**Product: 10-inch modular long-range FPV quadcopter**

**Who and why**
- Survey and delivery crews walk to the launch site. They need a first-person-view aircraft that packs small, lifts a useful load and can be repaired in the field.

**Flight targets**
- Payload: 4 kg, slung below.
- Static thrust: at least twice the weight with full payload and battery.
- Empty mass: at most 1.2 kg without battery.
- Largest span over the rotor tips: 850 mm.
- Radio links: 10 km in clear line of sight.

**Packing and field work**
- Fits our carry bag with propellers and antennas fitted: a main compartment of 450 × 220 × 220 mm and side pockets of 300 × 80 × 80 mm.
- From bag to ready for battery and payload: under one minute, one person, one hand tool.
- A damaged motor is replaced in the field without soldering.

**Must work with**
- Six-cell lithium packs, 25.2 V full, up to 2 kg and 200 × 70 × 70 mm, with QS8 connectors.
- Analogue cameras of the 19 mm class, with M2 threads in their sides. Upward tilt adjustable over at least 30° from level.
- Ground stations on 5.8 GHz video (SMA antennas) and 868/915 MHz control.
- ISO metric fasteners.

**Environment**
- Flown dry at −10 to 40 °C; stored in damp sheds and vehicles.

**Volume and cost**
- 2,000 aircraft a year.
- Parts and assembly: at most US$500 each, without battery.
- Processes and suppliers are open.

## Design

## What 7.2 kg asks of four rotors

At the limits the aircraft weighs 1.2 + 4 + 2 = 7.2 kg, or 70.6 N. Twice that is 35.3 N a rotor. I design for 42 N, so four rotors give 168 / 70.6 = 2.4 times the weight.

A 254 mm rotor has a disc of 0.0507 m². At 42 N its ideal power is 42^1.5 / √(2 × 1.225 × 0.0507) = 770 W. With a figure of merit of 0.65 that becomes 1,190 W, which at 16,450 rpm is 0.69 N m. Loaded hover needs 17.7 N and, by the same sum, 0.29 N m.

A bought 3115 outrunner of 900 rpm/V gives 0.36 N m steady and 0.75 peak. It drives the propeller directly, so there is no reducer.

## Layout: the pack and the bag decide

| Choice | Taken | Alternative, and why it loses |
|---|---|---|
| Rotor positions | 391 mm across, 289 along | A 289 mm square leaves 35 mm between left and right discs. The 70 mm pack stands above blade height and would be struck. The wide layout leaves 137 mm and spans 741 mm over the tips, within the 850 allowed |
| Packing | Arms plug in, with motor and connector | Hinged arms keep their wires whole, but a new motor then needs soldering in the field |
| Arm lock | Four taper pins on one spring plate, one screw | Two clamp screws an arm make eight screws in a minute |
| Propeller | Folding blades | A rigid one turned along its arm makes a 342 mm piece for a 300 mm pocket. Folded, the arm is 243 mm |
| Plates | Phenolic laminate | Carbon laminate is stiffer but dearer, and the cost aim decides |

Two 2.5 mm plates stand 35 mm apart, with the boards between them, the battery on top and the payload below. Two 20 mm straps, 171 mm apart, pass through windows in the bottom plate. At full throttle each carries 50 N. Taken as a central load on a 25 mm span, that puts 50 × 25 / 4 = 310 N mm on a bar 12 × 2.5 mm, or 25 MPa.

## Carrying thrust from tube to plates

The motor is 200.5 mm from the root's wall, so the root takes 42 × 200.5 = 8.4 N m. A block joined only to the bottom plate would take this over 14.5 mm of screw spacing, about 580 N. Spanning both plates turns it into 8.4 / 0.035 = 240 N along each plate.

The carbon tube is 9.95 × 8 mm. At the root plug's collar it sees 42 × 172.5 = 7.2 N m on a section modulus of 56 mm³, or 129 MPa. Its 8 mm bore takes three 3 mm motor leads.

## One screw, no rattle

A 13.96 mm plug in a 14 H7 bore needs clearance to slide. Left free over 25 mm of engagement, that becomes 0.3 to 0.45 mm either way at the motor. So each pin has a 1:5 taper that wedges in a notch in the plug's flank. It draws a 90° cone into the socket's mouth and presses the plug's nose sideways.

The lock plate is the spring. Its hub stops on a 1.6 mm washer, so the legs stay clear of the belly and follow each pin until it wedges. I estimate 26 N a pin. With friction of 0.15 on both sides, 26 / (0.1 + 0.3) = 65 N reaches the notch.

The taper locks itself, and an O-ring also holds each pin if the screw is lost. Roots and plugs come in two hands, and a flat on the connector stops a wrong arm 11 mm short, before contacts meet.

## Blades that fold

Each blade weighs about 7 g, centred 53 mm from the axis. At 1,723 rad/s it pulls 1.1 kN; I use 1.2 kN. A 7075 bush, held in both yoke and cap, carries this in double shear. At the cap its threaded spigot has 10.6 mm², so half the pull gives 56 MPa. The screw only clamps the cap on the bush's shoulder, so its torque does not set the blade's friction.

## Pieces, materials and processes

At 2,000 aircraft there are 8,000 roots, 8,000 mounts and 16,000 blades, enough for moulds and dies.

| Piece | Material | Process and what it asks |
|---|---|---|
| Plates | phenolic laminate | routed; flat outlines, countersunk |
| Arm roots | A380 | die-cast with draft and cored pockets; bore reamed |
| Root plugs | 6061-T6 | turned, notch milled |
| Standoffs | 6061-T6 | turned, tapped |
| Lock pins | 42CrMo4 | turned, ground |
| Pivot bushes | 7075-T6 | turned, anodised |
| Lock plate | 7075-T6 | laser-cut, legs set; no die for 2,000 |
| Yoke, cap | 6061-T6 | stamped; yoke holes drilled |
| Blades, motor mounts, camera plates | PA6-GF30 | moulded; mount's tube seat drilled |
| Arm connectors, plug holder | PA6 | moulded |
| Tail holder | TPU | moulded |
| Flight controller | FR4 | four-layer board, assembled |

Tubes, motors, camera, speed controller, radios, antennas and contacts are bought.

## Power, signals and antennas

The QS8 plug bears 150 A, or 300 A peak. Four motors draw up to 136 A steady and 288 A in a burst. Two 8 AWG leads feed a speed controller of 4 × 80 A. Three 4 mm contacts serve each arm, rated 40 A and 80 A peak against 34 and 72 A.

The flight controller's camera, transmitter, receiver and speed-controller plugs have 3, 4, 5 and 8 ways, so no two are alike. The receiver's plug cannot enter the transmitter's socket, which carries pack voltage.

Both antennas sit behind the tail. The 2.5 W transmitter gives 34 dBm. Path loss over 10 km at 5.8 GHz is 128 dB, leaving −94 dBm before antenna gain, so the ground station needs a directional antenna.

## Build and repair

1. Fit the nut, film, power board, battery plug and roots to the bottom plate.
2. Add the control board, transmitter, tail and nose, then close the top plate.
3. Build each arm on the bench. Its leads are soldered to the contacts in the open, and the contacts are then pressed home and staked.
4. In the field: push in four arms, push up the lock plate, tighten one screw.

A failed motor is replaced in the field with a complete spare arm. On the bench, its leads are cut and the new motor gets a new arm plug.

## Check against the brief

| Target | Verdict |
|---|---|
| 4 kg payload | Met by calculation; strap bars at 25 MPa, or 50 if one strap takes the whole load, against about 100 for phenolic laminate in bending |
| Thrust at least 2 × weight | Met by calculation, 2.4; bench test needed |
| 1.2 kg empty | Open until weighed with legs: 950 g budget, but the pieces add up to about 1.08 kg and the leads to 0.07 kg (2.9 m of 16 AWG at 18 g/m and 0.2 m of 8 AWG at 100 g/m), which leaves 0.05 kg for the legs |
| 850 mm span | Met, 741 mm |
| Bag | Met without legs, to be tried with them: body 386 × 168 × 186 mm in 450 × 220 × 220, folded arm about 243 × 50 × 64 mm in 300 × 80 × 80; one arm to a pocket, any others beside the plates |
| One minute, one tool | One tool met without legs; tool and time to be tested with them |
| Motor swap without soldering | Met, with a spare arm of each hand |
| Pack, camera, radio and ISO interfaces | Met: a 200 × 70 mm pack clears the discs by 33 mm a side and ends 14 mm ahead of the QS8 slot; 19 mm camera on M2 screws, tilt 0 to 35° against 30; SMA video and 868/915 MHz control; ISO metric screws, the only inch thread being the SMA's own 1/4-36 |
| 10 km links | To be tested |
| −10 to 40 °C, damp storage | To be tested |
| US$500 | Not costed, so parts and assembly have to be priced before release; phenolic plates, moulded mounts and blades, stamped hubs and bought motors serve it |

Trade-offs, two of them still open:
- Phenolic plates bend under the lock and lower its force. At full thrust the plug's nose sees about 300 N, more than the pin's side force, so it may move within its clearance. This is open: the plug needs a closer fit, or the lock a larger side force.
- The lock plate's stress is an estimated 210 MPa, and perhaps 425 MPa at the worst tolerances, against a yield of about 500.
- One lock serves all arms, so changing one releases four.
- There is no main fuse, as is usual for this kind of aircraft. The battery plug has only 4% in hand in a burst; this is open until its heating is measured, and if it runs too hot the current must be limited.
- The lens stands 20 mm ahead of the plates.
- The blades' pitch of 145 mm caps level speed below about 143 km/h.

## A narrow stand under turning rotors

The aircraft stands on its pin ends, a base of only 47 × 106 mm with 6.5 mm under the belly, or on a payload slung below, from which it can tip and swing a turning rotor into the ground or a hand. The need for a safe stand is missed. Before release the aircraft needs legs on a wider base that reach below the payload, whose height the brief leaves open, and still pack into the bag; the model that follows lacks them. The buyer has to give the payload's height. It sets the legs' length and spread; then their fixing, their folding and a mass within the 0.05 kg left have to be worked out.

design.py (build123d, millimetres) builds the pieces and their assembly, and ends with product, the parts list, where each made piece names the folder of its shop programs. Its other words: bodies: what moves as one, the first standing still; joins: how the copies of a body hold; joints: a tree, each at 0 in the pose drawn; holds_by: the pair that keeps a setting, or hand, or load; stops: copies that meet at the end of a range; cables: drawn only; order: each copy with the way it comes from, and how far; show: about six seconds of the product at work; set: formed after fitting; carries: the load of its use; yearly: how many are made in a year; spec: the ratings, loads, sizes and flows of such a product; drives: what moves each axis; tools: tool points with their payload; balances: it walks, flies, swims or balances. Part 1 of 2:

FILE: design.py
"""10-inch long-range FPV quadcopter: plate body, four plug-in tube arms held by one screw, folding propellers."""

import functools
import math

from build123d import *


# ---- Body. The nose points to -y; the aircraft stands on the feet of its four lock pins.
BELLY_Z = 6.5  # room for the lock plate
PLATE_T = 2.5
BAY_H = 35  # between the plates
FLOOR_Z = BELLY_Z + PLATE_T
CEILING_Z = FLOOR_Z + BAY_H
TOP_Z = CEILING_Z + PLATE_T
AXIS_Z = FLOOR_Z + BAY_H / 2  # arms and camera pivot
DRAFT, CAST_DRAFT, CORE_DRAFT = 0.6, 1.2, 3.5
M2, M2_PITCH = 2, 0.4
M3, M3_PITCH, M3_CLEAR, M3_HEAD = 3, 0.5, 3.4, 6.72  # ISO 10642
M4, M4_CLEAR, M4_HEAD = 4, 4.5, 8.96
# Half outlines and windows, as corners (x, y, radius).
PLATE_EDGE = [(0, -106, 0), (9.5, -106, 7), (10, -116, 2), (26, -115, 5), (22.5, -92, 60), (23, -72.5, 14), (40.5, -53, 4.5), (32.3, -36, 30), (26.5, -19, 45),
              (26.5, 19, 45), (32.3, 36, 30), (40.5, 53, 4.5), (22, 75, 18), (20.8, 120, 60), (18.5, 143, 5), (9, 143, 5), (5, 139, 4), (0, 139, 0)]
TOP_WINDOWS = [[(3, -98, 1.6), (12, -92, 2), (12, -83, 1.6), (3, -85, 1.6)],
               [(3, -81, 1.6), (13.5, -77, 2), (13.5, -61.5, 1.6), (3, -70, 2)],
               [(11.5, -19, 3), (21.5, -23, 3), (21.5, 23, 3), (11.5, 19, 3)],  # battery straps
               [(4, 67, 1.6), (11.5, 71, 2), (10.5, 102, 2), (5, 102, 2)]]
TOP_VENT_D, TOP_VENT_Y = 16, 40
# Two 20 mm payload straps, one ahead and one aft, each pass up through a window, over the middle bar and down again.
BOTTOM_WINDOWS = [[(7, -97, 2), (14, -96, 2), (14, -75, 2), (7, -72, 2)],
                  [(6, 73, 2), (13, 77, 2), (13, 95, 2), (6, 98, 2)]]  # also air for the transmitter
WINDOW_EDGE = 0.5  # broken where the straps leave
STANDOFF_D, STANDOFF_THREAD, STANDOFF_EDGE = 5, 9, 0.3
NOSE_POST = (20.5, -108.5)
TAIL_POST = (14, 137.5)

# ---- Arms. Along an arm, X runs outward and Z = 0 is the tube's axis.
ARM_ANGLE = 30  # from the cross axis
ARM_Y = 31.5  # where the lines of a pair of arms meet
ROOT_AT = 25.5  # from there to the middle of the root's wall
MOTOR_AT = 226  # and to the motor
TUBE_D, TUBE_L = 9.95, 171
TUBE_BORE, GLUE_BORE, TUBE_END = 8, 10.1, 8.5
DOWEL_D, DOWEL_L, DOWEL_SEAT, DOWEL_HOLE, DOWEL_FROM_END = 2.5, 3, 2.48, 2.55, 5  # one at each end clocks the tube and backs up its bond

# ---- Arm root, about the middle of its wall, for an anticlockwise arm: the lock pin is on the +y side. A clockwise arm's is its mirror image.
SOCKET_D, SOCKET_END = 16.4, 23.5
SOCKET_BORE, SOCKET_CONE_D = 14, 15.2  # 14 H7, with a 90 deg seat at its mouth
WALL_T, WALL_W, WALL_R = 9, 26, 2.5
WALL_SCREW, POST_X, POST_D, RIB_T, GUSSET_T = (-1, 9.5), 13.5, 6.5, 3.6, 3
ROOT_THREAD, ROOT_HOLE = 6.5, 8  # depths
ROOT_PEGS, ROOT_PEG_D, ROOT_PEG_L, ROOT_PEG_HOLE = [(-1, 0), (6.5, 0.5)], 3, 2, 3.1  # the first in both plates; the second in the bottom one
ROOT_POCKETS = [[(2.2, 9.1, 1), (6.8, 6.4, 1), (6.8, 20, 1), (2.2, 20, 1)], [(9.1, -7.2, 0.8), (11.5, -7.2, 0.8), (11.5, 7.2, 0.8), (9.1, 7.2, 0.8)]]  # (y, z, radius)
ROOT_POCKET_DEPTH = 6.5  # cored from the inner face
SEAT_D, SEAT_DEPTH = 16.2, 1  # for the arm socket
EAR_Z, EAR_D, EAR_T, EAR_HOLE = 11.5, 5.4, 2, 2.4  # the arm socket's flange
TAPPING_D, TAPPING_L, PILOT_HOLE, PILOT_DEPTH = 2.2, 6.5, 1.8, 6  # its screws

# ---- The one-screw lock. Each pin is a taper cotter: it wedges in a notch in the flank of the root plug, draws the plug's cone into the socket's mouth,
# presses its nose against the bore and sets its roll. The lock plate is the spring. Its hub is screwed against a washer, so that its legs stand clear of the belly
# and can follow each pin until it wedges.
PIN_AT, PIN_BOSS_R = (5.5, 6.8), 3.8
PIN_HOLE, PIN_TIP_HOLE, PIN_HOLE_END, PIN_MOUTH, PIN_PLAY = 4.5, 2.5, 6, 5.4, 0.03  # H7 guides under and over the plug
PIN_D, PIN_TIP_D = PIN_HOLE - PIN_PLAY, PIN_TIP_HOLE - PIN_PLAY
TAPER_START, TAPER_END, PIN_END, PIN_LEAD_IN = -5.5, 4.5, 12, 0.7  # from the arm's axis; 1:5, so that it locks itself
NOTCH_R, NOTCH_ANGLE = 2.5, 40  # the pin bears this far round from the side toward the plug's nose
PIN_TAIL_D, PIN_TAIL_EDGE, PIN_FLOAT_HOLE = 3, 0.2, 3.5  # each pin floats in the lock plate and finds its own root
PIN_END_PLAY = 0.4  # between plate and clip: the pins stay parallel while the legs slope
E_CLIP_BORE, E_CLIP_D, E_CLIP_T, E_CLIP_GROOVE = 2.3, 6, 0.6, 0.7  # DIN 6799
RING_BORE, RING_CORD, RING_GROOVE_D, RING_GROOVE_W, RING_Z = 2.8, 1, 2.85, 1.3, FLOOR_Z + 2.5  # O-rings hold the pins in even with the screw out
LOCK_T, LOCK_ARM_W, LOCK_TIP_W, LOCK_EYE_D, LOCK_HUB_D = 3, 9, 5.5, 8.5, 21
LOCK_BEND_Y, LOCK_SET = 16, 3.3  # free, the legs stand up by this angle; the screw draws them flat
BELLY_WASHER_BORE, BELLY_WASHER_D, BELLY_WASHER_T = 6.4, 12, 1.6  # ISO 7089 M6
PIN_SHOULDER_Z = BELLY_Z - BELLY_WASHER_T
LOCK_Z = PIN_SHOULDER_Z - LOCK_T
E_CLIP_TOP = LOCK_Z - PIN_END_PLAY
LOCK_NUT_HOLE, LOCK_NUT_SHANK, LOCK_NUT_D, LOCK_NUT_H = 6.4, 1.5, 8.7, 3  # M4 self-locking broaching nut

# ---- Root plug and arm connector, about the same place. The connector's flat is on the lock pin's side, so an arm enters only a root of its own hand.
COLLAR_D, COLLAR_END, COLLAR_EDGE = 15.6, 28, 0.8
PLUG_D, PLUG_NOSE, PLUG_EDGE, CUP_D, CUP_END = 13.96, -2, 0.4, 10.9, 3
KEEPER_X, KEEPER_L, KEEPER_HOLE, KEEPER_DEPTH = 0, 3, 2.6, 1.6  # an M2 set screw keeps the arm plug, which floats 0.25 every way
ARM_PLUG_D, ARM_PLUG_FLAT, ARM_PLUG_FACE, SPIGOT_D, FLOAT = 13.7, 5.3, -14.5, 10.4, 0.25
BULLET_PITCH, BULLET_D, BULLET_L, BULLET_BODY_D, BULLET_SEAT = 6, 4, 7, 5, 4.92  # 4 mm bullet contacts
SLEEVE_L, BULLET_GRIP, BULLET_COLLAR, BULLET_CUP_L, BULLET_CUP_BORE, CONTACT_WALL = 11, 3, 2.5, 4.2, 3.2, 1
LIP_BORE, LIP_STOCK = 4.5, 0.1  # a hot tool sinks the arm plug's face and closes a lip over each contact
LEAD_HOLE, LEAD_HOLE_R, LEAD_OFFSET, LEAD_SPLAY = 3.4, 2.55, 1.75, 20  # of the three motor leads
SHROUD_D, SHROUD_FLOOR, POTTING = 16, -15, 0.6  # arm socket
BULLET_R = BULLET_PITCH / math.sqrt(3)
SOCKET_BACK = SHROUD_FLOOR - BULLET_COLLAR - CONTACT_WALL
BULLET_END = SHROUD_FLOOR - BULLET_COLLAR - BULLET_CUP_L
JOINT_X = (SOCKET_BACK + BULLET_END) / 2

# ---- Motor mount, about the motor's axis.
MOUNT_TOP, MOUNT_MOUTH = 8, -42
MOUNT_STOP = ROOT_AT + TUBE_END + TUBE_L - MOTOR_AT  # the tube's end
MOUNT_NECK = [(-26, 6.9), (-18, 7.6)]
SLEEVE_OUTSIDE = 14
MOUNT_WIDEST, MOUNT_CREASE, MOUNT_FLANK, MOUNT_TIP = (-8, 14), (11, 11.8), (20, 7.3), (28, 2)
MOUNT_UNDERSIDE = [(-50, -7.4), (-20.5, -7.4), (-8, -2.4), (12, 0.2), (28.5, 3), (40, 3)]
MOUNT_BLEND = [(-25, 6.9), (-16, 11.6)]  # cone from the sleeve into the body: (x, radius)
MOUNT_DECK = 3.5
MOUNT_POCKET = [(-17.5, 0, 0), (-17.5, -4.4, 1), (-7.5, -11.6, 3), (10.5, -9.8, 2.5), (10.5, 0, 0)]
MOUNT_WINDOW = [(13.5, -7.3, 1), (25, 0, 1.2), (13.5, 7.3, 1)]
LEAD_WINDOW = (-13.2, 7.4, 9.8)  # (x, long, wide)
LIMITER_D, LIMITER_SEAT, LIMITER_FLANGE_D, LIMITER_FLANGE_T = 5, 4.94, 6.4, 0.5  # the motor's screws tighten on these sleeves and spare the nylon

# ---- Motor 3115, 900 KV: 12 slots, 14 poles. Its mounting face is z = 0.
BELL_D, MOTOR_H, MOTOR_PCD = 37.3, 30.8, 19
SKIRT_Z, CAP_Z, RIM_Z = 9.2, 26.5, 29.8
FLUX_BORE, MAGNET_BORE, POLES = 35, 31.6, 14
STATOR_D, STACK_Z, STACK_H, SLOTS, COIL_OVERHANG = 31, 10.5, 15, 12, 2.2
FOOT_D, FOOT_H, BEARING_TUBE_D = 7, 5.5, 14.5
BEARING_BORE, BEARING_D, BEARING_W, BEARING_Z = 6, 12, 4, (3, 21.5)  # MR126ZZ
PROP_SEAT_D, PILOT_D, PILOT_H, SEAT_SCREW_Y, SPOKES = 18, 5, 2.5, 6, 6

# ---- Folding propeller. The hub's heights count from the motor's seat.
PROP_R, PIVOT_X = 127, 12
YOKE_T, YOKE_EYE_D, YOKE_HUB_D = 4, 14, 21
CAP_T, CAP_EYE_D, CAP_WAIST, CAP_HOLE = 2, 16.5, 8, 4.8
WASHER_T, WASHER_D, WASHER_BORE = 0.5, 12, 6.4
BLADE_ROOT_D, BLADE_ROOT_H = 15, 7
BUSH_SEAT, BUSH_D, BUSH_L, BLADE_BORE = 6, 6.03, BLADE_ROOT_H + 2 * WASHER_T, 6.2
BUSH_SINK, BUSH_HEAD_D, BUSH_SPIGOT_D, BUSH_RECESS, BUSH_EDGE, BUSH_THREAD = 7.8, 7.2, 4.75, 0.1, 0.2, 9
# Blade rows: radius, chord seen from above, blade angle, sweep, rise, thickness.
BLADE_ROWS = [(16, 11, 0, 0, 0, 5.4), (21, 12.4, 0, 0, 0, 5.2), (27, 15.5, 12, 0.8, -0.2, 4.4), (35, 21, 18, 0.8, 0, 3.6), (45, 25, 21, 0.3, 0.7, 3), (60, 25.6, 21, 0.3, 1.3, 2.6),
              (80, 23.8, 16.5, 1, 1, 2.2), (100, 20, 13, 1, 0.3, 1.8), (115, 15.6, 11, 0.2, 0, 1.5), (123, 11, 10, -0.8, -0.1, 1.3), (PROP_R, 5, 9.5, -1.6, -0.2, 1.1)]
BLADE_SECTIONS = 30
BLADE_EDGE = 0.85  # thinnest edge that the mould fills
# Aerofoil: (place from the trailing to the leading edge, share of the thickness beyond the edge's above the chord, share below it).
AEROFOIL = [(0.02, 0, 0), (0.12, 0.2, 0.08), (0.35, 0.54, 0.2), (0.62, 0.74, 0.26), (0.85, 0.54, 0.22), (0.97, 0.14, 0.06)]
SHANK = [(0.02, 0.12, 0.12), (0.12, 0.37, 0.37), (0.35, 0.49, 0.49), (0.62, 0.49, 0.49), (0.85, 0.41, 0.41), (0.97, 0.18, 0.18)]
SHANK_END, AEROFOIL_START = 21, 40
FOLD_AHEAD, FOLD_BACK = 133, 137  # until a blade meets its partner's root

# ---- Camera, 19 mm class, and its side plates: about the pivot.
CAMERA_Y, CAMERA_TILT, CAMERA_TILT_MAX = -113.5, 16, 35
CAMERA_W, CAMERA_FRONT, CAMERA_BACK, CAMERA_THREAD = 19, 7, 9, 5
LENS_NECK_D, LENS_D, LENS_RING, LENS_FRONT, GLASS_D = 14, 17, 14.5, 21, 14
CHEEK_T = 4
CHEEK_X = CAMERA_W / 2 + CHEEK_T / 2
CHEEK_EDGE = [(-2, BAY_H / 2, 2), (-7.5, 4, 20), (-7.5, -6, 20), (-3.5, -BAY_H / 2, 2), (2.5, -BAY_H / 2, 0), (2.5, -14.5, 1), (6.5, -14.5, 1), (6.5, -BAY_H / 2, 0),
              (15, -BAY_H / 2, 1.5), (15, BAY_H / 2, 1.5)]
CHEEK_HOLE, CHEEK_HOLE_PITCH, STOP_R, STOP_L = 2.2, 3.6, 5.5, 8
PEG_Y, PEG_D, PEG_L, PEG_HOLE = -103, 2.8, 2.3, 3

# ---- Tail holder, about the middle of the rear standoffs, on the bottom plate.
SLEEVE_D, HOLDER_WALL, HOLDER_PARTING = 8.8, 2.5, 3
SMA_Y, SMA_Z, SMA_TILT, SMA_D, SMA_HOLE, SMA_BODY = 20, 8.8, 31, 6.35, 6.5, 8  # SMA, 1/4-36
SMA_WASHER_D, SMA_WASHER_T = 12, 0.6
RAMP_W, RAMP_L, JAW_Y = 17, 26.5, 11
CLIP_X, CLIP_Y, CLIP_D, CLIP_W, CLIP_BORE, CLIP_MOUTH, BOOM_W, BOOM_H = 26.5, 49.5, 7.5, 4.5, 3.2, 2.7, 3.5, 4
BAR_Y, BAR_W, BAR_H, FEED_W = 3.6, 2.4, 3, 6  # a bar behind the dipole carries two more clips, which flank its feed block
DIPOLE_L, DIPOLE_D, DIPOLE_SLEEVE_D, DIPOLE_TIP_D, DIPOLE_TIP_L = 168, 1.2, 3.5, 2.2, 10
STALK_D, STALK_STRAIGHT, STALK_R, STALK_BEND = 3.4, 88, 240, 19
RADOME_D, RADOME_TOP_D, RADOME_H, RADOME_RIM = 35, 26, 17, 4

# ---- Electrics
STACK_PITCH, BOARD_T, GROMMET_HOLE, GROMMET_D, GROMMET_FLANGE = 30.5, 1.6, 4, 6, 3  # 30.5 mm FPV stack
NUT_H, SPACER_D, SPACER_BORE, STACK_SPACER, VTX_SPACER = 4, 6, 3.2, 3, 10
GROMMET_H = BOARD_T + 2 * GROMMET_FLANGE
ESC_W, ESC_L, ESC_PAD_X, ESC_PAD_Y, PAD_H = 50, 46, 22.5, (3.5, 8.5, 13.5), 0.6
ESC_Z = FLOOR_Z + NUT_H + GROMMET_FLANGE
FC_W = 40
FC_Z = ESC_Z + GROMMET_H + STACK_SPACER
FC_REAR_SOCKET_X = 4.5  # middle of the four wires of each rear lead
SH_H, SH_PITCH, WIRE_D = 3, 1, 0.8  # JST SH sockets, 28 AWG
CAPACITOR_D, CAPACITOR_L, CAPACITOR_Y, CAPACITOR_LEG = 10, 20, 30, 0.8
CAPACITOR_Z = ESC_Z - CAPACITOR_LEG / 2
BED_W, BED_L, BED_H = 8, 14, 3  # under the capacitor
VTX_Y, VTX_W, VTX_COAX_X = 86, 37, 8
VTX_Z = FLOOR_Z + VTX_SPACER
RX_Z, RX_W, RX_L, RX_H, TAPE_T, UFL_Y = 23.5, 11, 19, 4, 1, 6.5  # on the back of the plug holder
QS_Y, QS_W, QS_L, QS_H, QS_PITCH, QS_PIN, QS_CUP = 121.5, 26, 13, 24.5, 13, 8, 7.5  # QS8
QS_SLOT = (27, 14, 2.5)
QS_Z, QS_WALL, QS_PARTITION, QS_PEG_X = 10, 1.4, 1.6, 9  # its holder
BATTERY_LEAD_D, BATTERY_LEAD_X, MOTOR_LEAD_D = 6.5, 8, 3  # 8 and 16 AWG
BATTERY_LEAD_Z = ESC_Z - BATTERY_LEAD_D / 2
QS_LEAD_Z = QS_Z - QS_CUP / 2
FILM_Y, FILM_W, FILM_L, FILM_T = 21, 23, 18, 0.2  # on the bottom plate, under the battery pads

# Each arm: name, side in x, end in y, sense of its rotor seen from above (1: anticlockwise), bearing of its blades.
ARMS = [("front left", 1, -1, -1, 63), ("front right", -1, -1, 1, 118), ("rear left", 1, 1, 1, 117), ("rear right", -1, 1, -1, 64)]
UP = (Align.CENTER, Align.CENTER, Align.MIN)
DOWN = (Align.CENTER, Align.CENTER, Align.MAX)
SLOPE = math.tan(math.radians(DRAFT))
POINT = 1 / math.tan(math.radians(118 / 2))  # a drill's point, for each millimetre of radius


def arm_place(side, end, along):
    """The place on an arm's axis, so far out from the centre line."""
    return Pos(0, end * ARM_Y, AXIS_Z) * Rot(0, 0, end * (90 - side * (90 - ARM_ANGLE))) * Pos(along, 0, 0)


def xy(place):
    return place.position.X, place.position.Y


def pair(x, y):
    return [(x, y), (-x, y)]


def square(pitch, y=0):
    return [(i * pitch / 2, y + j * pitch / 2) for j in (-1, 1) for i in (1, -1)]


ROOTS = [arm_place(side, end, ROOT_AT) for _, side, end, _, _ in ARMS]
MOUNTS = [arm_place(side, end, MOTOR_AT) for _, side, end, _, _ in ARMS]
HANDS = [sense for _, _, _, sense, _ in ARMS]
KEYED = [root * Rot(90 - 90 * hand, 0, 0) for root, hand in zip(ROOTS, HANDS)]  # a clockwise arm's connector lies the other way up
ROOT_SCREWS = [WALL_SCREW, (WALL_SCREW[0], -WALL_SCREW[1]), (POST_X, 0)]
MOTOR_SCREWS = square(MOTOR_PCD / math.sqrt(2))
LOCK_PINS = [xy(root * Pos(*PIN_AT)) for root in KEYED]
TOP_PEGS = [xy(root * Pos(*ROOT_PEGS[0])) for root in KEYED]
BOTTOM_PEGS = [xy(root * Pos(*peg)) for root in KEYED for peg in ROOT_PEGS]
POSTS = pair(*NOSE_POST) + pair(*TAIL_POST)
FRAME_SCREWS = [xy(root * Pos(*hole)) for root in ROOTS for hole in ROOT_SCREWS] + POSTS
STACK_SCREWS, VTX_SCREWS = square(STACK_PITCH), square(STACK_PITCH, VTX_Y)
BELLY_SCREWS = FRAME_SCREWS + VTX_SCREWS
PEGS, QS_PEGS = pair(CHEEK_X, PEG_Y), pair(QS_PEG_X, QS_Y)
CLIPS = pair(CLIP_X, CLIP_Y) + pair((FEED_W + CLIP_W) / 2, CLIP_Y)
CAMERA_HOLES = [Rot(0, side * 90, 0) * Pos(0, 0, CAMERA_W / 2) for side in (1, -1)]
STOP_HOLES = [Rot(CAMERA_TILT_MAX / 2, 0, 0) * Pos(0, 0, -STOP_R) * hole for hole in CAMERA_HOLES]
SOCKET_EARS = [Pos(-WALL_T / 2, 0, z) * Rot(0, -90, 0) for z in (EAR_Z, -EAR_Z)]
POLES_OF_PLUG = [Rot(turn, 0, 0) * Pos(0, -BULLET_R, 0) for turn in (-120, 0, 120)]  # upper, middle, lower
SOLDER_CUPS = [Pos(pole.position) * Rot(level * LEAD_SPLAY, 0, 0) for pole, level in zip(POLES_OF_PLUG, (-1, 0, 1))]  # each opens toward its own -y
SIDEWAYS = Rot(-90, 0, 0)  # turns +z to +y
SMA_SEAT = Pos(0, SMA_Y, SMA_Z) * Rot(-SMA_TILT, 0, 0)


def rounded(corners):
    """A flat outline through corners (x, y, radius), anticlockwise."""
    with BuildSketch() as outline:
        Polygon(*[corner[:2] for corner in corners], align=None)
        for x, y, radius in corners:
            if radius:
                fillet(outline.vertices().sort_by_distance((x, y, 0))[0], radius)
    return outline.sketch


def turned(profile, plane=Plane.XZ, axis=Axis.Z):
    """A round body from its half section."""
    with BuildPart() as body:
        with BuildSketch(plane):
            Polygon(*profile, align=None)
        revolve(axis=axis)
    return body.part


def along_arm(profile):
    """A round body about X from its half section (x, radius)."""
    return turned(profile, Plane.XZ, Axis.X)


# ---------------------------------------------------------------- Body

def plate_sketch(windows):
    """The outline that both plates share, less a plate's windows."""
    with BuildSketch() as plate:
        add(rounded(PLATE_EDGE))
        for window in windows:
            add(rounded(window), mode=Mode.SUBTRACT)
        mirror(about=Plane.YZ)
    return plate.sketch


def top_sketch():
    with BuildSketch() as top:
        add(plate_sketch(TOP_WINDOWS))
        with Locations((0, TOP_VENT_Y), (0, -TOP_VENT_Y)):
            Circle(TOP_VENT_D / 2, mode=Mode.SUBTRACT)
        with Locations((0, QS_Y)):
            RectangleRounded(*QS_SLOT, mode=Mode.SUBTRACT)  # the battery's plug passes here
    return top.sketch


def make_top_plate():
    with BuildPart() as plate:
        extrude(top_sketch(), amount=PLATE_T, dir=(0, 0, 1))
        with Locations(Plane.XY.offset(PLATE_T)):
            with Locations(*FRAME_SCREWS):
                CounterSinkHole(M3_CLEAR / 2, M3_HEAD / 2, counter_sink_angle=90)
            with Locations(*TOP_PEGS):
                Hole(ROOT_PEG_HOLE / 2)
            with Locations(*PEGS):
                Hole(PEG_HOLE / 2)
    return plate.part


def make_bottom_plate():
    with BuildPart() as plate:
        extrude(plate_sketch(BOTTOM_WINDOWS), amount=PLATE_T, dir=(0, 0, 1))
        chamfer([edge for window in plate.faces().sort_by(Axis.Z)[0].inner_wires() for edge in window.edges()], WINDOW_EDGE)
        with Locations(*[Pos(x, y, 0) * Rot(180, 0, 0) for x, y in BELLY_SCREWS]):
            CounterSinkHole(M3_CLEAR / 2, M3_HEAD / 2, counter_sink_angle=90)
        with Locations(*STACK_SCREWS):
            Hole(M3_CLEAR / 2)  # not countersunk: the lock screw bends the plate most here
        with Locations(*LOCK_PINS):
            Hole(PIN_MOUTH / 2)
        with Locations(*BOTTOM_PEGS):
            Hole(ROOT_PEG_HOLE / 2)
        with Locations(*PEGS, *QS_PEGS):
            Hole(PEG_HOLE / 2)
        Hole(LOCK_NUT_HOLE / 2)
    return plate.part


def make_standoff():
    with BuildPart() as post:
        Cylinder(STANDOFF_D / 2, BAY_H, align=UP)
        chamfer(post.edges().filter_by(GeomType.CIRCLE), STANDOFF_EDGE)
        Hole((M3 - M3_PITCH) / 2)  # the two tap drillings meet
        for z, align in ((0, UP), (BAY_H, DOWN)):
            with Locations((0, 0, z)):
                Cylinder(M3 / 2, STANDOFF_THREAD, align=align, mode=Mode.SUBTRACT)
    return post.part


def lock_sketch():
    reach = math.hypot(*LOCK_PINS[0])
    with BuildSketch() as cross:
        Circle(LOCK_HUB_D / 2)
        with Locations(*[Rot(0, 0, math.degrees(math.atan2(y, x))) for x, y in LOCK_PINS]):
            Polygon((LOCK_HUB_D / 3, -LOCK_ARM_W / 2), (reach, -LOCK_TIP_W / 2), (reach, LOCK_TIP_W / 2), (LOCK_HUB_D / 3, LOCK_ARM_W / 2), align=None)
        with Locations(*LOCK_PINS):
            Circle(LOCK_EYE_D / 2)
        fillet([v for v in cross.vertices() if abs(v.X) > 1 and 1 < abs(v.Y) and math.hypot(v.X, v.Y) < reach - LOCK_EYE_D / 4], 4)
        fillet([v for v in cross.vertices() if abs(v.X) < 1], 1.5)
    return cross.sketch


def make_lock_plate():
    """A four-legged leaf spring, as it sits with the screw tight: it presses the four pins home"""
    with BuildPart() as lock:
        extrude(lock_sketch(), amount=LOCK_T, dir=(0, 0, 1))
        with Locations(Rot(180, 0, 0)):
            CounterSinkHole(M4_CLEAR / 2, M4_HEAD / 2, counter_sink_angle=90)
        with Locations(*LOCK_PINS):
            Hole(PIN_FLOAT_HOLE / 2)
    return lock.part


def make_lock_pin():
    """Captive in the lock plate between its shoulder and a clip. It must drop 15 mm to free its arm. An arm that is not home keeps it out beyond the screw's reach"""
    tail, neck, shank, groove, tip = PIN_TAIL_D / 2, E_CLIP_BORE / 2, PIN_D / 2, RING_GROOVE_D / 2, PIN_TIP_D / 2
    low, high = RING_Z - RING_GROOVE_W / 2, RING_Z + RING_GROOVE_W / 2
    with BuildPart() as pin:
        with BuildSketch(Plane.XZ):
            Polygon((0, 0), (tail - PIN_TAIL_EDGE, 0), (tail, PIN_TAIL_EDGE), (tail, E_CLIP_TOP - E_CLIP_GROOVE), (neck, E_CLIP_TOP - E_CLIP_GROOVE), (neck, E_CLIP_TOP), (tail, E_CLIP_TOP),
                    (tail, PIN_SHOULDER_Z), (shank, PIN_SHOULDER_Z), (shank, low), (groove, low), (groove, high), (shank, high), (shank, AXIS_Z + TAPER_START), (tip, AXIS_Z + TAPER_END),
                    (tip, AXIS_Z + PIN_END - PIN_LEAD_IN), (tip - PIN_LEAD_IN, AXIS_Z + PIN_END), (0, AXIS_Z + PIN_END), align=None)
        revolve(axis=Axis.Z)
    return pin.part


def make_camera_plate():
    """x runs aft and y up from the pivot; the same piece serves both sides."""
    with BuildPart() as cheek:
        with BuildSketch():
            add(rounded(CHEEK_EDGE))
            with GridLocations(CHEEK_HOLE_PITCH, 1, 3, 1):
                Circle(CHEEK_HOLE / 2, mode=Mode.SUBTRACT)
            for middle in (90, 270):  # the stop screw runs in the lower slot
                with BuildLine(mode=Mode.PRIVATE):
                    arc = CenterArc((0, 0), STOP_R, middle - CAMERA_TILT_MAX / 2 + 1, CAMERA_TILT_MAX - 2)
                SlotArc(arc, CHEEK_HOLE, mode=Mode.SUBTRACT)
        extrude(amount=CHEEK_T / 2, both=True)
        with Locations((PEG_Y - CAMERA_Y, 0, 0)):
            Cylinder(PEG_D / 2, BAY_H + 2 * PEG_L, rotation=(90, 0, 0))
        ends = cheek.faces().sort_by(Axis.Y)
        chamfer(ends[0].edges() + ends[-1].edges(), 0.4)
    return cheek.part


def holder_room():
    """The room under the ramp, for the SMA socket and its cable. Aft it narrows to jaws that keep the socket's square body from turning."""
    wide, jaw, back = RAMP_W / 2 - HOLDER_WALL + 0.3, SMA_BODY / 2 + 0.1, RAMP_L - HOLDER_WALL
    half = [(wide, -2), (wide, JAW_Y - 3), (jaw, JAW_Y), (jaw, back)]
    with BuildPart() as room:
        with BuildSketch(Plane.XY.offset(-1)):
            Polygon(*half, *[(-x, y) for x, y in half[::-1]], align=None)
        extrude(amount=BAY_H, taper=DRAFT)
        split(bisect_by=Plane(SMA_SEAT).offset(-HOLDER_WALL), keep=Keep.BOTTOM)
    return room.part


def sma_hole():
    """Square to the ramp."""
    with BuildPart() as hole:
        with Locations(SMA_SEAT):
            Cylinder(SMA_HOLE / 2, HOLDER_WALL, align=DOWN)
    return hole.part


def holder_bores():
    """The sleeves grip the standoffs at their tops."""
    with BuildPart() as bores:
        with Locations(*pair(TAIL_POST[0], 0)):
            Cone(STANDOFF_D / 2 + BAY_H * SLOPE, STANDOFF_D / 2, BAY_H, align=UP)
    return bores.part


def clip_bores():
    with BuildPart() as bores:
        with Locations(*[(x, y, HOLDER_PARTING) for x, y in CLIPS]):
            Cylinder(CLIP_BORE / 2, CLIP_W + 2, rotation=(0, 90, 0))
            Box(CLIP_W + 2, CLIP_MOUTH, CLIP_D, align=UP)
            with Locations((0, 0, CLIP_D / 2 + 0.6)):
                Box(CLIP_W + 2, CLIP_MOUTH + 0.4, CLIP_MOUTH + 0.4, rotation=(45, 0, 0))  # lead-in
    return bores.part


def make_tail_holder():
    parting = Plane.XY.offset(HOLDER_PARTING)
    with BuildPart() as holder:
        with BuildSketch(parting) as ramp:
            Rectangle(2 * TAIL_POST[0], HOLDER_WALL)
            with Locations((0, RAMP_L / 2)):
                Rectangle(RAMP_W, RAMP_L)
        extrude(amount=BAY_H * 2 / 3, taper=DRAFT)
        extrude(ramp.sketch, amount=-HOLDER_PARTING)
        split(bisect_by=Plane(SMA_SEAT), keep=Keep.BOTTOM)
        with BuildSketch(parting) as sleeves:
            with Locations(*pair(TAIL_POST[0], 0)):
                Circle(SLEEVE_D / 2)
        extrude(amount=BAY_H - HOLDER_PARTING, taper=DRAFT)
        extrude(sleeves.sketch, amount=-HOLDER_PARTING)
        with BuildSketch(parting):
            for side in (1, -1):
                foot, tip = Vector(side * TAIL_POST[0], 0), Vector(side * CLIP_X, CLIP_Y - CLIP_D / 2)
                SlotCenterPoint((foot + tip) / 2, tip, BOOM_W)
        extrude(amount=BOOM_H / 2, both=True)
        with Locations((0, CLIP_Y + BAR_Y, HOLDER_PARTING)):
            Box(2 * CLIP_X, BAR_W, BAR_H)
        with Locations(*[(x, y, HOLDER_PARTING) for x, y in CLIPS]):
            Cylinder(CLIP_D / 2, CLIP_W, rotation=(0, 90, 0))
        add([holder_room(), holder_bores(), clip_bores(), sma_hole()], mode=Mode.SUBTRACT)
    return holder.part


def plug_holder_outside():
    with BuildPart() as outside:
        with BuildSketch():
            RectangleRounded(QS_W + 2 * QS_WALL, QS_L + 2 * QS_WALL, 1 + QS_WALL)
        extrude(amount=BAY_H, taper=-DRAFT)
    return outside.part


def plug_holder_room():
    """The plug's pocket, a chamber for each of its joints, and the way in for the leads."""
    with BuildPart() as room:
        with BuildSketch(Plane.XY.offset(QS_WALL)):
            RectangleRounded(QS_W, QS_L, 1)
        extrude(amount=BAY_H - QS_WALL, taper=-DRAFT)
        with BuildSketch(Plane.XY.offset(QS_LEAD_Z - BATTERY_LEAD_D / 2 - 0.2)):
            with Locations((0, -QS_L / 2)):
                Rectangle(QS_PITCH + BATTERY_LEAD_D + 0.4, 4 * QS_WALL)
        extrude(amount=BAY_H, taper=-DRAFT)
        with BuildSketch():
            Rectangle(QS_PARTITION, 2 * QS_L)
        extrude(amount=QS_Z, taper=DRAFT, mode=Mode.SUBTRACT)
    return room.part


def make_plug_holder():
    """Keeps the battery plug's joints off the plate and apart. Pegged to the bottom plate and shut in by the top one"""
    with BuildPart() as holder:
        add(plug_holder_outside())
        add(plug_holder_room(), mode=Mode.SUBTRACT)
        with Locations(*pair(QS_PEG_X, 0)):
            Cone(PEG_D / 2 - 0.15, PEG_D / 2, PEG_L, align=DOWN)
    return holder.part


# ---------------------------------------------------------------- Arm

def other_hand(piece):
    with BuildPart() as mirrored:
        add(piece)
        mirror(about=Plane.XZ, mode=Mode.REPLACE)
    return mirrored.part


def root_pockets():
    """What is cored from the root's inner face: six pockets and the seat of the arm socket."""
    upper, side = ROOT_POCKETS
    with BuildPart() as pockets:
        with BuildSketch(Plane.YZ.offset(-WALL_T / 2)):
            add(rounded(upper))
            mirror(about=Plane.XZ)
            add(rounded(side))
            mirror(about=Plane.YZ)
        extrude(amount=ROOT_POCKET_DEPTH, dir=(1, 0, 0), taper=CORE_DRAFT)
        with BuildSketch(Plane.YZ.offset(-WALL_T / 2)):
            Circle(SEAT_D / 2)
        extrude(amount=SEAT_DEPTH, taper=CORE_DRAFT)
    return pockets.part


def root_body():
    """The arm root as cast, without its bore and holes."""
    x, y, rib, boss = WALL_T / 2, WALL_W / 2, RIB_T / 2, PIN_AT[0] + PIN_BOSS_R
    with BuildPart() as root:
        with BuildSketch():
            add(rounded([(-x - 0.5, -y, WALL_R), (x, -y, WALL_R), (x, -rib, 1), (POST_X, -rib, 0), (POST_X, rib, 0), (boss, rib, 0), (boss, PIN_AT[1] + 2.5, PIN_BOSS_R), (x - 2, y, WALL_R),
                         (-x - 0.5, y, WALL_R)]))
            with Locations((POST_X - 1, 0)):
                SlotCenterToCenter(2, POST_D)
        extrude(amount=BAY_H / 2, dir=(0, 0, 1), taper=CAST_DRAFT)
        with BuildSketch():  # gussets from the wall to the socket's mouth
            Polygon((2, 1 - y), (SOCKET_END - 1, 0.6 - SOCKET_D / 2), (SOCKET_END - 1, SOCKET_D / 2 - 0.6), (2, y - 1), align=None)
        extrude(amount=GUSSET_T / 2, taper=CORE_DRAFT)
        mirror(about=Plane.XY)
        split(bisect_by=Plane.YZ.offset(-x))
        with BuildSketch(Plane.YZ):
            Circle(SOCKET_D / 2)
        extrude(amount=SOCKET_END)
        add(root_pockets(), mode=Mode.SUBTRACT)
        with Locations(Pos(*ROOT_PEGS[0], BAY_H / 2), *[Pos(*peg, -BAY_H / 2) * Rot(180, 0, 0) for peg in ROOT_PEGS]):
            Cone(ROOT_PEG_D / 2, ROOT_PEG_D / 2 - 0.1, ROOT_PEG_L, align=UP)
    return root.part


@functools.cache
def make_arm_root_ccw():
    bore, cone, half = SOCKET_BORE / 2, SOCKET_CONE_D / 2, BAY_H / 2
    guide, tip, mouth, tap_drill = PIN_HOLE / 2, PIN_TIP_HOLE / 2, PIN_MOUTH / 2, (M3 - M3_PITCH) / 2
    pin_hole = turned([(0, -half), (mouth, -half), (guide, mouth - guide - half), (guide, PIN_HOLE_END), (tip, PIN_HOLE_END + (guide - tip) * POINT), (tip, half), (0, half)])
    with BuildPart() as root:
        add(root_body())
        add(along_arm([(-WALL_T / 2, 0), (SOCKET_END, 0), (SOCKET_END, cone), (SOCKET_END - cone + bore, bore), (-WALL_T / 2, bore)]), mode=Mode.SUBTRACT)
        with Locations(PIN_AT):
            add(pin_hole, mode=Mode.SUBTRACT)
        with Locations(*[face * Pos(*hole) for face in (Pos(0, 0, half), Pos(0, 0, -half) * Rot(180, 0, 0)) for hole in ROOT_SCREWS]):
            Cylinder(M3 / 2, ROOT_THREAD, align=DOWN, mode=Mode.SUBTRACT)
            Cylinder(tap_drill, ROOT_HOLE, align=DOWN, mode=Mode.SUBTRACT)
        with Locations(*SOCKET_EARS):
            Cylinder(PILOT_HOLE / 2, PILOT_DEPTH, align=DOWN, mode=Mode.SUBTRACT)
    return root.part


def make_arm_root_cw():
    return other_hand(make_arm_root_ccw())


def notch_axis(z):
    """The middle of the notch at a height. It leans with the pin's taper, so that the two touch along a line."""
    lean, angle = (PIN_D - PIN_TIP_D) / 2 / (TAPER_END - TAPER_START), math.radians(NOTCH_ANGLE)
    off = NOTCH_R * math.hypot(1, lean) - PIN_D / 2 + (z - TAPER_START) * lean
    return Vector(PIN_AT[0] + off * math.sin(angle), PIN_AT[1] + off * math.cos(angle), z)


def collar_start(diameter):
    """Where the root plug's cone has that diameter."""
    return SOCKET_END + (diameter - SOCKET_CONE_D) / 2


@functools.cache
def make_root_plug_ccw():
    """Bonded and pinned over the tube's end. Only its collar stands out of the socket, which it closes when the arm is home."""
    outer, collar, seat, bore, cup = PLUG_D / 2, COLLAR_D / 2, GLUE_BORE / 2, TUBE_BORE / 2, CUP_D / 2
    with BuildPart() as plug:
        with BuildSketch(Plane.XZ):
            Polygon((PLUG_NOSE, cup), (CUP_END, cup), (CUP_END, bore), (TUBE_END, bore), (TUBE_END, seat), (COLLAR_END - PLUG_EDGE, seat), (COLLAR_END, seat + PLUG_EDGE),
                    (COLLAR_END, collar - COLLAR_EDGE), (COLLAR_END - COLLAR_EDGE, collar), (collar_start(COLLAR_D), collar), (collar_start(PLUG_D), outer),
                    (PLUG_NOSE + PLUG_EDGE, outer), (PLUG_NOSE, outer - PLUG_EDGE), align=None)
        revolve(axis=Axis.X)
        with Locations(Plane(notch_axis(0), z_dir=notch_axis(1) - notch_axis(0))):
            Cylinder(NOTCH_R, 2 * PLUG_D, mode=Mode.SUBTRACT)
        for x, diameter in ((KEEPER_X, M2), (TUBE_END + DOWEL_FROM_END, DOWEL_SEAT)):
            with Locations(Pos(x, 0, 0) * SIDEWAYS):
                Cylinder(diameter / 2, PLUG_D, align=UP, mode=Mode.SUBTRACT)
    return plug.part


def make_root_plug_cw():
    return other_hand(make_root_plug_ccw())


def flatted(diameter, flat):
    """The connector's section: round, with a flat on the lock pin's side."""
    with BuildSketch() as section:
        Circle(diameter / 2)
        split(bisect_by=Plane.YZ.offset(flat), keep=Keep.BOTTOM)
    return section.sketch


def arm_plug_outside(face):
    with BuildPart() as plug:
        with BuildSketch(Plane.YZ.offset(PLUG_NOSE)):
            add(flatted(ARM_PLUG_D, ARM_PLUG_FLAT))
        extrude(amount=PLUG_NOSE - face, dir=(-1, 0, 0), taper=DRAFT)
        chamfer(plug.faces().sort_by(Axis.X)[0].edges(), 0.25)
        with BuildSketch(Plane.YZ.offset(PLUG_NOSE)):
            Circle(SPIGOT_D / 2)
        extrude(amount=CUP_END - FLOAT - PLUG_NOSE, taper=DRAFT)
    return plug.part


def contact_pockets(face):
    """Each grips its contact at the floor, and is drafted from there to the face."""
    floor, seat, free = PLUG_NOSE - CONTACT_WALL, BULLET_SEAT / 2, BULLET_BODY_D / 2
    grip = floor - BULLET_GRIP
    with BuildPart() as pockets:
        with Locations(*POLES_OF_PLUG):
            add(along_arm([(face, 0), (floor, 0), (floor, seat), (grip, seat), (grip - 0.3, free), (face, free + (grip - face) * SLOPE)]))
    return pockets.part


def lead_holes():
    with BuildPart() as holes:
        with BuildSketch(Plane.YZ.offset(PLUG_NOSE - CONTACT_WALL)):
            with PolarLocations(LEAD_HOLE_R, 3, 180):
                Circle(LEAD_HOLE / 2)
        extrude(amount=CUP_END - FLOAT - PLUG_NOSE + CONTACT_WALL, taper=-DRAFT)
    return holes.part


def make_arm_plug():
    """The leads are threaded through it and soldered to their contacts in the open; each contact is then pressed back into a pocket of its own and heat-staked there"""
    with BuildPart() as plug:
        add(arm_plug_outside(ARM_PLUG_FACE))
        pockets = split(contact_pockets(ARM_PLUG_FACE), Plane.YZ.offset(PLUG_NOSE - CONTACT_WALL - SLEEVE_L), mode=Mode.PRIVATE)
        add([pockets, lead_holes()], mode=Mode.SUBTRACT)
        with BuildSketch(Plane.YZ.offset(ARM_PLUG_FACE)):
            with PolarLocations(BULLET_R, 3, 180):
                Circle(LIP_BORE / 2)
        extrude(amount=SLEEVE_L, mode=Mode.SUBTRACT)
        with Locations(Pos(KEEPER_X, SPIGOT_D / 2 - KEEPER_DEPTH, 0) * SIDEWAYS):
            Cylinder(KEEPER_HOLE / 2, KEEPER_DEPTH, align=UP, mode=Mode.SUBTRACT)
    return plug.part


def shroud_room():
    """The plug's flat must pass the shroud's before the contacts meet."""
    mouth = SEAT_DEPTH - WALL_T / 2
    with BuildPart() as room:
        with BuildSketch(Plane.YZ.offset(mouth)):
            add(flatted(SOCKET_BORE + 0.1, ARM_PLUG_FLAT + 0.2))
        extrude(amount=mouth - SHROUD_FLOOR, dir=(-1, 0, 0), taper=DRAFT)
        with BuildSketch(Plane.YZ.offset(mouth - 0.3)):  # lead-in
            add(flatted(SOCKET_BORE + 0.08, ARM_PLUG_FLAT + 0.19))
        extrude(amount=0.3, dir=(1, 0, 0), taper=-45)
        for diameter, depth in ((BULLET_SEAT, BULLET_COLLAR), (BULLET_D + 0.1, SHROUD_FLOOR - SOCKET_BACK)):
            with BuildSketch(Plane.YZ.offset(SHROUD_FLOOR)):
                with PolarLocations(BULLET_R, 3, 180):
                    Circle(diameter / 2)
            extrude(amount=-depth)
    return room.part


def make_arm_socket():
    """Screwed to the root's inner face"""
    face = Plane.YZ.offset(-WALL_T / 2)
    with BuildPart() as socket:
        with BuildSketch(face) as shroud:
            add(flatted(SHROUD_D, ARM_PLUG_FLAT + 1.4))
        extrude(amount=-WALL_T / 2 - SOCKET_BACK, dir=(-1, 0, 0), taper=1)
        extrude(shroud.sketch, amount=SEAT_DEPTH, dir=(1, 0, 0))
        with BuildSketch(face):
            SlotCenterToCenter(2 * EAR_Z, EAR_D, rotation=90)
            with Locations((0, EAR_Z), (0, -EAR_Z)):
                Circle(EAR_HOLE / 2, mode=Mode.SUBTRACT)
        extrude(amount=EAR_T, dir=(-1, 0, 0), taper=1)
        add(shroud_room(), mode=Mode.SUBTRACT)
    return socket.part


def make_arm_tube():
    with BuildPart() as tube:
        with BuildSketch(Plane.YZ):
            Circle(TUBE_D / 2)
            Circle(TUBE_BORE / 2, mode=Mode.SUBTRACT)
        extrude(amount=TUBE_L)
        chamfer(tube.edges().filter_by(GeomType.CIRCLE).sort_by(SortBy.RADIUS)[:2], 0.3)
        with Locations(Pos(DOWEL_FROM_END, 0, 0) * SIDEWAYS, Pos(TUBE_L - DOWEL_FROM_END, 0, 0)):
            Hole(DOWEL_HOLE / 2)  # drilled square to each other in one jig
    return tube.part


def under_mount():
    """All that lies under the mount's sloping underside."""
    with BuildPart() as under:
        with BuildSketch(Plane.XZ):
            Polygon(*MOUNT_UNDERSIDE[::-1], (MOUNT_UNDERSIDE[0][0], -20), (MOUNT_UNDERSIDE[-1][0], -20), align=None)
        extrude(amount=20, both=True)
    return under.part


def mount_pocket():
    """Cored from below, for the motor's screws and leads."""
    with BuildPart() as pocket:
        with BuildSketch(Plane.XY.offset(MOUNT_TOP - MOUNT_DECK)):
            add(rounded(MOUNT_POCKET))
            mirror(about=Plane.XZ)
        extrude(amount=14, dir=(0, 0, -1), taper=-DRAFT)
    return pocket.part


def mount_way():
    """The way for the leads, behind the tube's seat."""
    way, inner = TUBE_BORE / 2, MOUNT_POCKET[0][0] + 0.5
    return along_arm([(MOUNT_MOUTH, 0), (inner, 0), (inner, way), (MOUNT_MOUTH, way + (inner - MOUNT_MOUTH) * SLOPE)])


def mount_body():
    """The motor mount without the tube's seat."""
    sleeve, (start, small), (end, large) = SLEEVE_OUTSIDE / 2, *MOUNT_BLEND
    with BuildPart() as mount:
        with BuildSketch(Plane.XY.offset(MOUNT_TOP)):
            with BuildLine():
                Polyline(MOUNT_CREASE, MOUNT_WIDEST, *MOUNT_NECK[::-1], (MOUNT_NECK[0][0], 0), (MOUNT_TIP[0], 0), MOUNT_TIP)
                ThreePointArc(MOUNT_TIP, MOUNT_FLANK, MOUNT_CREASE)
            make_face()
            mirror(about=Plane.XZ)
        extrude(amount=2 * MOUNT_TOP, dir=(0, 0, -1), taper=-DRAFT)
        add(along_arm([(start, 0), (40, 0), (40, 30), (-8, 30), (end, large), (start, small)]), mode=Mode.INTERSECT)
        add(under_mount(), mode=Mode.SUBTRACT)
        add(along_arm([(MOUNT_MOUTH, 0), (MOUNT_STOP, 0), (MOUNT_STOP, sleeve + (MOUNT_STOP - MOUNT_MOUTH) * SLOPE), (MOUNT_MOUTH, sleeve)]))
        add([mount_pocket(), mount_way()], mode=Mode.SUBTRACT)
        with BuildSketch(Plane.XY.offset(MOUNT_TOP)):
            add(rounded(MOUNT_WINDOW))
        extrude(amount=MOUNT_TOP + 1, dir=(0, 0, -1), taper=DRAFT, mode=Mode.SUBTRACT)
        with BuildSketch(Plane.XY.offset(MOUNT_TOP)):
            Circle(4)  # under the shaft's end
            with Locations((LEAD_WINDOW[0], 0)):
                RectangleRounded(*LEAD_WINDOW[1:], 1.5)
        extrude(amount=MOUNT_DECK, dir=(0, 0, -1), taper=1, mode=Mode.SUBTRACT)
        with Locations(*[(x, y, MOUNT_TOP) for x, y in MOTOR_SCREWS]):
            Cylinder(LIMITER_SEAT / 2, MOUNT_DECK, align=DOWN, mode=Mode.SUBTRACT)
    return mount.part


def make_motor_mount():
    """The tube's seat is drilled, which leaves it parallel and bare for the primer and the epoxy."""
    seat = GLUE_BORE / 2
    with BuildPart() as mount:
        add(mount_body())
        add(along_arm([(MOUNT_MOUTH, 0), (MOUNT_STOP + seat * POINT, 0), (MOUNT_STOP, seat), (MOUNT_MOUTH + PLUG_EDGE, seat), (MOUNT_MOUTH, seat + PLUG_EDGE)]), mode=Mode.SUBTRACT)
        with Locations((MOUNT_STOP - DOWEL_FROM_END, 0, 0)):
            Cylinder(DOWEL_SEAT / 2, SLEEVE_OUTSIDE, align=DOWN, mode=Mode.SUBTRACT)
    return mount.part

# ---------------------------------------------------------------- Propeller

def blade_rows():
    """Rows at even steps, on curves that pass through the given ones and never overshoot them."""
    rows = BLADE_ROWS
    steps = [math.hypot(b[0] - a[0], b[1] - a[1]) for a, b in zip(rows, rows[1:])]
    rates = [[(v - u) / h for u, v in zip(a, b)] for a, b, h in zip(rows, rows[1:], steps)]
    slopes = [rates[0], *([2 * p * q / (p + q) if p * q > 0 else 0 for p, q in zip(a, b)] for a, b in zip(rates, rates[1:])), rates[-1]]
    for i in range(BLADE_SECTIONS):
        s, k = i * sum(steps) / (BLADE_SECTIONS - 1), 0
        while k < len(steps) - 1 and s > steps[k]:
            s, k = s - steps[k], k + 1
        t, h = s / steps[k], steps[k]
        yield [(1 + 2 * t) * (1 - t) ** 2 * a + t * (1 - t) ** 2 * h * p + t * t * (3 - 2 * t) * b + t * t * (t - 1) * h * q for a, b, p, q in zip(rows[k], rows[k + 1], slopes[k], slopes[k + 1])]


def blade_section(radius, chord, angle, sweep, rise, thickness):
    """The back and the face of an anticlockwise blade at one radius, each from the trailing to the leading edge."""
    blend = min(max((radius - SHANK_END) / (AEROFOIL_START - SHANK_END), 0), 1)
    blend, climb = blend * blend * (3 - 2 * blend), math.tan(math.radians(angle))
    shape = [[u + (v - u) * blend for u, v in zip(a, b)] for a, b in zip(SHANK, AEROFOIL)]
    sides = []
    for column, way in ((1, 1), (2, -1)):
        heights = [(0, 0), *((row[0], BLADE_EDGE / 2 + row[column] * (thickness - BLADE_EDGE)) for row in shape), (1, 0)]
        points = [Vector(radius - PIVOT_X, sweep + (u - 0.5) * chord, rise + (u - 0.5) * chord * climb + way * height) for u, height in heights]
        sides.append(Edge.make_spline(points, parameters=[math.acos(1 - 2 * u) for u, _ in heights]))
    return sides


def blade_root():
    """The eye that swings between yoke and cap, drafted from its middle."""
    outer, half = BLADE_ROOT_D / 2, BLADE_ROOT_H / 2
    return turned([(0, -half), (outer - 0.5, -half), (outer - 0.1, 0.4 - half), (outer, 0), (outer - 0.1, half - 0.4), (outer - 0.5, half), (0, half)])


@functools.cache
def make_blade_ccw():
    """About its pivot, reaching along +x; the leading edge is toward +y."""
    with BuildPart() as blade:
        add(Solid.make_loft([Wire(blade_section(*row)) for row in blade_rows()]))
        add(blade_root())
        Hole(BLADE_BORE / 2)
    return blade.part


def make_blade_cw():
    return other_hand(make_blade_ccw())


def make_pivot_bush():
    """Pressed up through the yoke, with a spigot in the cap: it carries the blade's 1.2 kN in double shear, and the screw only clamps the cap"""
    body, head, spigot, sink = BUSH_D / 2, BUSH_HEAD_D / 2, BUSH_SPIGOT_D / 2, BUSH_SINK / 2
    shoulder, top = YOKE_T + BUSH_L, YOKE_T + BUSH_L + CAP_T - BUSH_RECESS
    with BuildPart() as bush:
        with BuildSketch(Plane.XZ):
            Polygon((0, BUSH_RECESS), (head, BUSH_RECESS), (head, sink - head), (body, sink - body), (body, shoulder - BUSH_EDGE / 2), (body - BUSH_EDGE / 2, shoulder), (spigot, shoulder),
                    (spigot, top - BUSH_EDGE), (spigot - BUSH_EDGE, top), (0, top), align=None)
        revolve(axis=Axis.Z)
        Hole((M3 - M3_PITCH) / 2)
        with Locations((0, 0, top)):
            Cylinder(M3 / 2, BUSH_THREAD, align=DOWN, mode=Mode.SUBTRACT)
    return bush.part


def yoke_sketch():
    with BuildSketch() as yoke:
        SlotCenterToCenter(2 * PIVOT_X, YOKE_EYE_D)
        Circle(YOKE_HUB_D / 2)
        fillet([v for v in yoke.vertices() if abs(v.X) < YOKE_HUB_D / 2], 3)
    return yoke.sketch


def make_hub_yoke():
    with BuildPart() as yoke:
        extrude(yoke_sketch(), amount=YOKE_T)
        Hole(PILOT_D / 2)
        with Locations(*[Pos(x, y, 0) * Rot(180, 0, 0) for x, y in pair(PIVOT_X, 0)]):
            CounterSinkHole(BUSH_SEAT / 2, BUSH_SINK / 2, counter_sink_angle=90)
        with Locations((0, SEAT_SCREW_Y, YOKE_T), (0, -SEAT_SCREW_Y, YOKE_T)):
            CounterSinkHole(M3_CLEAR / 2, M3_HEAD / 2, counter_sink_angle=90)
    return yoke.part


def cap_sketch():
    with BuildSketch() as cap:
        Rectangle(2 * PIVOT_X, CAP_WAIST)
        with Locations(*pair(PIVOT_X, 0)):
            Circle(CAP_EYE_D / 2)
        fillet([v for v in cap.vertices() if abs(v.X) < PIVOT_X], 4)
    return cap.sketch


def make_hub_cap():
    with BuildPart() as cap:
        extrude(cap_sketch(), amount=CAP_T)
        with Locations(*pair(PIVOT_X, 0)):
            Hole(CAP_HOLE / 2)
    return cap.part


# ---------------------------------------------------------------- Motor, bought as a unit

def make_motor_base():
    top, foot = STACK_Z + STACK_H, MOTOR_PCD / 2
    with BuildPart() as base:
        with BuildSketch():
            for angle in (45, 135):
                SlotCenterToCenter(MOTOR_PCD, FOOT_D, rotation=angle)
        extrude(amount=FOOT_H)
        chamfer(base.edges().group_by(Axis.Z)[-1], 0.6)
        with BuildSketch():
            for angle in (0, 90):
                Rectangle(2 * foot, 2, rotation=angle)  # ribs between the feet
        extrude(amount=SKIRT_Z - 1.5)
        Cylinder(BEARING_TUBE_D / 2, top, align=UP)
        Cylinder(BEARING_TUBE_D / 2 + 1.2, STACK_Z, align=UP)  # the stator's shoulder
        Hole(BEARING_D / 2 - 1)
        for z, height in ((0, BEARING_Z[0] + BEARING_W), (BEARING_Z[1], BEARING_W)):
            with Locations((0, 0, z)):
                Cylinder(BEARING_D / 2, height, align=UP, mode=Mode.SUBTRACT)
        with Locations(*MOTOR_SCREWS):
            Cylinder(M3 / 2, FOOT_H, align=UP, mode=Mode.SUBTRACT)
    return base.part


def make_motor_stator():
    with BuildPart() as core:
        with BuildSketch(Plane.XY.offset(STACK_Z)):
            Circle(STATOR_D / 2)
            Circle(STATOR_D / 2 - 1, mode=Mode.SUBTRACT)
            with PolarLocations(STATOR_D / 2, SLOTS, 180 / SLOTS):
                Rectangle(3, 1.6, mode=Mode.SUBTRACT)  # slot openings
            with PolarLocations(STATOR_D / 2 - 4, SLOTS):
                Rectangle(7, 2.4)  # teeth
            Circle(BEARING_TUBE_D / 2 + 1.8)
            Circle(BEARING_TUBE_D / 2, mode=Mode.SUBTRACT)
        extrude(amount=STACK_H)
    return core.part


def make_motor_windings():
    inner, outer, bottom = BEARING_TUBE_D / 2 + 2.2, STATOR_D / 2 - 1.4, STACK_Z - COIL_OVERHANG
    with BuildPart() as coil:
        for radius, wide in ((inner, 4.4), (outer, 6.2)):
            with BuildSketch(Plane.YZ.offset(radius)):
                with Locations((0, STACK_Z + STACK_H / 2)):
                    RectangleRounded(wide, STACK_H + 2 * COIL_OVERHANG, 2)
        loft()
        with Locations((0, 0, STACK_Z)):
            Box(STATOR_D, 2.4, STACK_H, align=UP, mode=Mode.SUBTRACT)
    with BuildPart() as windings:
        with PolarLocations(0, SLOTS):
            add(coil.part)
        add(turned([(inner + 1, bottom + 0.5), (outer - 1, bottom + 0.5), (outer - 1, bottom + 1.5), (inner + 1, bottom + 1.5)]))  # links between the coils
    return windings.part


def make_motor_bearing():
    bore, outer = BEARING_BORE / 2 + 0.01, BEARING_D / 2
    return turned([(bore, 0), (bore + 0.8, 0), (bore + 0.8, 0.3), (outer - 0.8, 0.3), (outer - 0.8, 0), (outer, 0), (outer, BEARING_W), (outer - 0.8, BEARING_W),
                   (outer - 0.8, BEARING_W - 0.3), (bore + 0.8, BEARING_W - 0.3), (bore + 0.8, BEARING_W), (bore, BEARING_W)])


def make_motor_bell():
    rim, seat, shaft, under = BELL_D / 2, PROP_SEAT_D / 2, BEARING_BORE / 2, BEARING_Z[1] + BEARING_W
    with BuildPart() as bell:
        add(turned([(shaft, under), (shaft + 0.8, under), (shaft + 0.8, under + 0.5), (seat, under + 0.5), (seat, RIM_Z - 1.6), (rim - 2, RIM_Z - 1.6), (rim - 2, CAP_Z), (rim, CAP_Z),
                    (rim, RIM_Z - 1.2), (rim - 1.2, RIM_Z), (seat + 0.5, RIM_Z), (seat, MOTOR_H), (shaft, MOTOR_H)]))
        with BuildSketch(Plane.XY.offset(RIM_Z - 2)) as vents:
            Circle(rim - 2.2)
            Circle(seat + 1, mode=Mode.SUBTRACT)
            with PolarLocations(rim / 2, SPOKES, 180 / SPOKES):
                Rectangle(rim, 2.6, mode=Mode.SUBTRACT)
            fillet(vents.vertices(), 1.2)
        extrude(amount=3, mode=Mode.SUBTRACT)
        with Locations((0, SEAT_SCREW_Y), (0, -SEAT_SCREW_Y)):
            Hole(M3 / 2)
    return bell.part


def make_motor_flux_ring():
    bore, rim = FLUX_BORE / 2, BELL_D / 2
    return turned([(bore, SKIRT_Z), (rim - 0.4, SKIRT_Z), (rim, SKIRT_Z + 0.4), (rim, CAP_Z), (bore, CAP_Z)])


def make_motor_magnets():
    """Fourteen arcs in their bed of glue, drawn as one ring"""
    with BuildPart() as magnets:
        with BuildSketch(Plane.XY.offset(STACK_Z)):
            Circle(FLUX_BORE / 2)
            Circle(MAGNET_BORE / 2, mode=Mode.SUBTRACT)
            with PolarLocations(MAGNET_BORE / 2, POLES):
                Rectangle(FLUX_BORE - MAGNET_BORE - 0.6, 1.2, mode=Mode.SUBTRACT)
        extrude(amount=STACK_H)
    return magnets.part


def make_motor_shaft():
    """With its pilot for the hub, and the washer and screw head that hold it from below."""
    shaft, pilot, end = BEARING_BORE / 2, PILOT_D / 2 - 0.01, BEARING_Z[0] - 0.05
    return turned([(0, 0.6), (2.75, 0.6), (2.75, end - 0.8), (shaft + 0.8, end - 0.8), (shaft + 0.8, end), (shaft, end), (shaft, MOTOR_H - 0.2), (pilot, MOTOR_H - 0.2),
                   (pilot, MOTOR_H + PILOT_H - 0.4), (pilot - 0.4, MOTOR_H + PILOT_H), (0, MOTOR_H + PILOT_H)])


# ---------------------------------------------------------------- Bought electrics

def make_camera():
    """About its pivot, looking along -y."""
    with BuildPart() as camera:
        with BuildSketch(Plane.XZ.offset(-CAMERA_BACK)):
            RectangleRounded(CAMERA_W, CAMERA_W, 2.5)
        extrude(amount=CAMERA_BACK + CAMERA_FRONT)
        chamfer(camera.faces().sort_by(Axis.Y)[0].edges(), 1.2)
        with Locations((0, CAMERA_BACK, 0)):
            Box(7, 3, SH_H)  # three-way socket
        with Locations(*CAMERA_HOLES, *STOP_HOLES):
            Cylinder(M2 / 2, CAMERA_THREAD, align=DOWN, mode=Mode.SUBTRACT)
    return camera.part


def make_camera_lens():
    neck, ring, glass = LENS_NECK_D / 2, LENS_D / 2, GLASS_D / 2
    return turned([(0, -CAMERA_FRONT), (0, 1 - LENS_FRONT), (glass, 1 - LENS_FRONT), (glass, -LENS_FRONT), (ring - 0.7, -LENS_FRONT), (ring, 0.7 - LENS_FRONT), (ring, -LENS_RING - 1),
                   (neck, -LENS_RING), (neck, -CAMERA_FRONT - 3), (neck + 1, -CAMERA_FRONT - 3), (neck + 1, -CAMERA_FRONT)], Plane.XY, Axis.Y)


def make_camera_glass():
    with BuildPart() as glass:
        with BuildSketch():
            with BuildLine():
                Polyline((0, -LENS_FRONT - 1), (0, 1 - LENS_FRONT), (GLASS_D / 2, 1 - LENS_FRONT), (GLASS_D / 2, 0.2 - LENS_FRONT))
                TangentArc((0, -LENS_FRONT - 1), (GLASS_D / 2, 0.2 - LENS_FRONT), tangent=(1, 0))
            make_face()
        revolve(axis=Axis.Y)
    return glass.part


def stack_board(wide, long, radius, hole):
    with BuildPart() as board:
        with BuildSketch():
            RectangleRounded(wide, long, radius)
            with Locations(*STACK_SCREWS):
                Circle(hole / 2, mode=Mode.SUBTRACT)
        extrude(amount=BOARD_T)
    return board.part


def make_flight_controller():
    return stack_board(FC_W, FC_W, (FC_W - STACK_PITCH) / 2, GROMMET_HOLE)
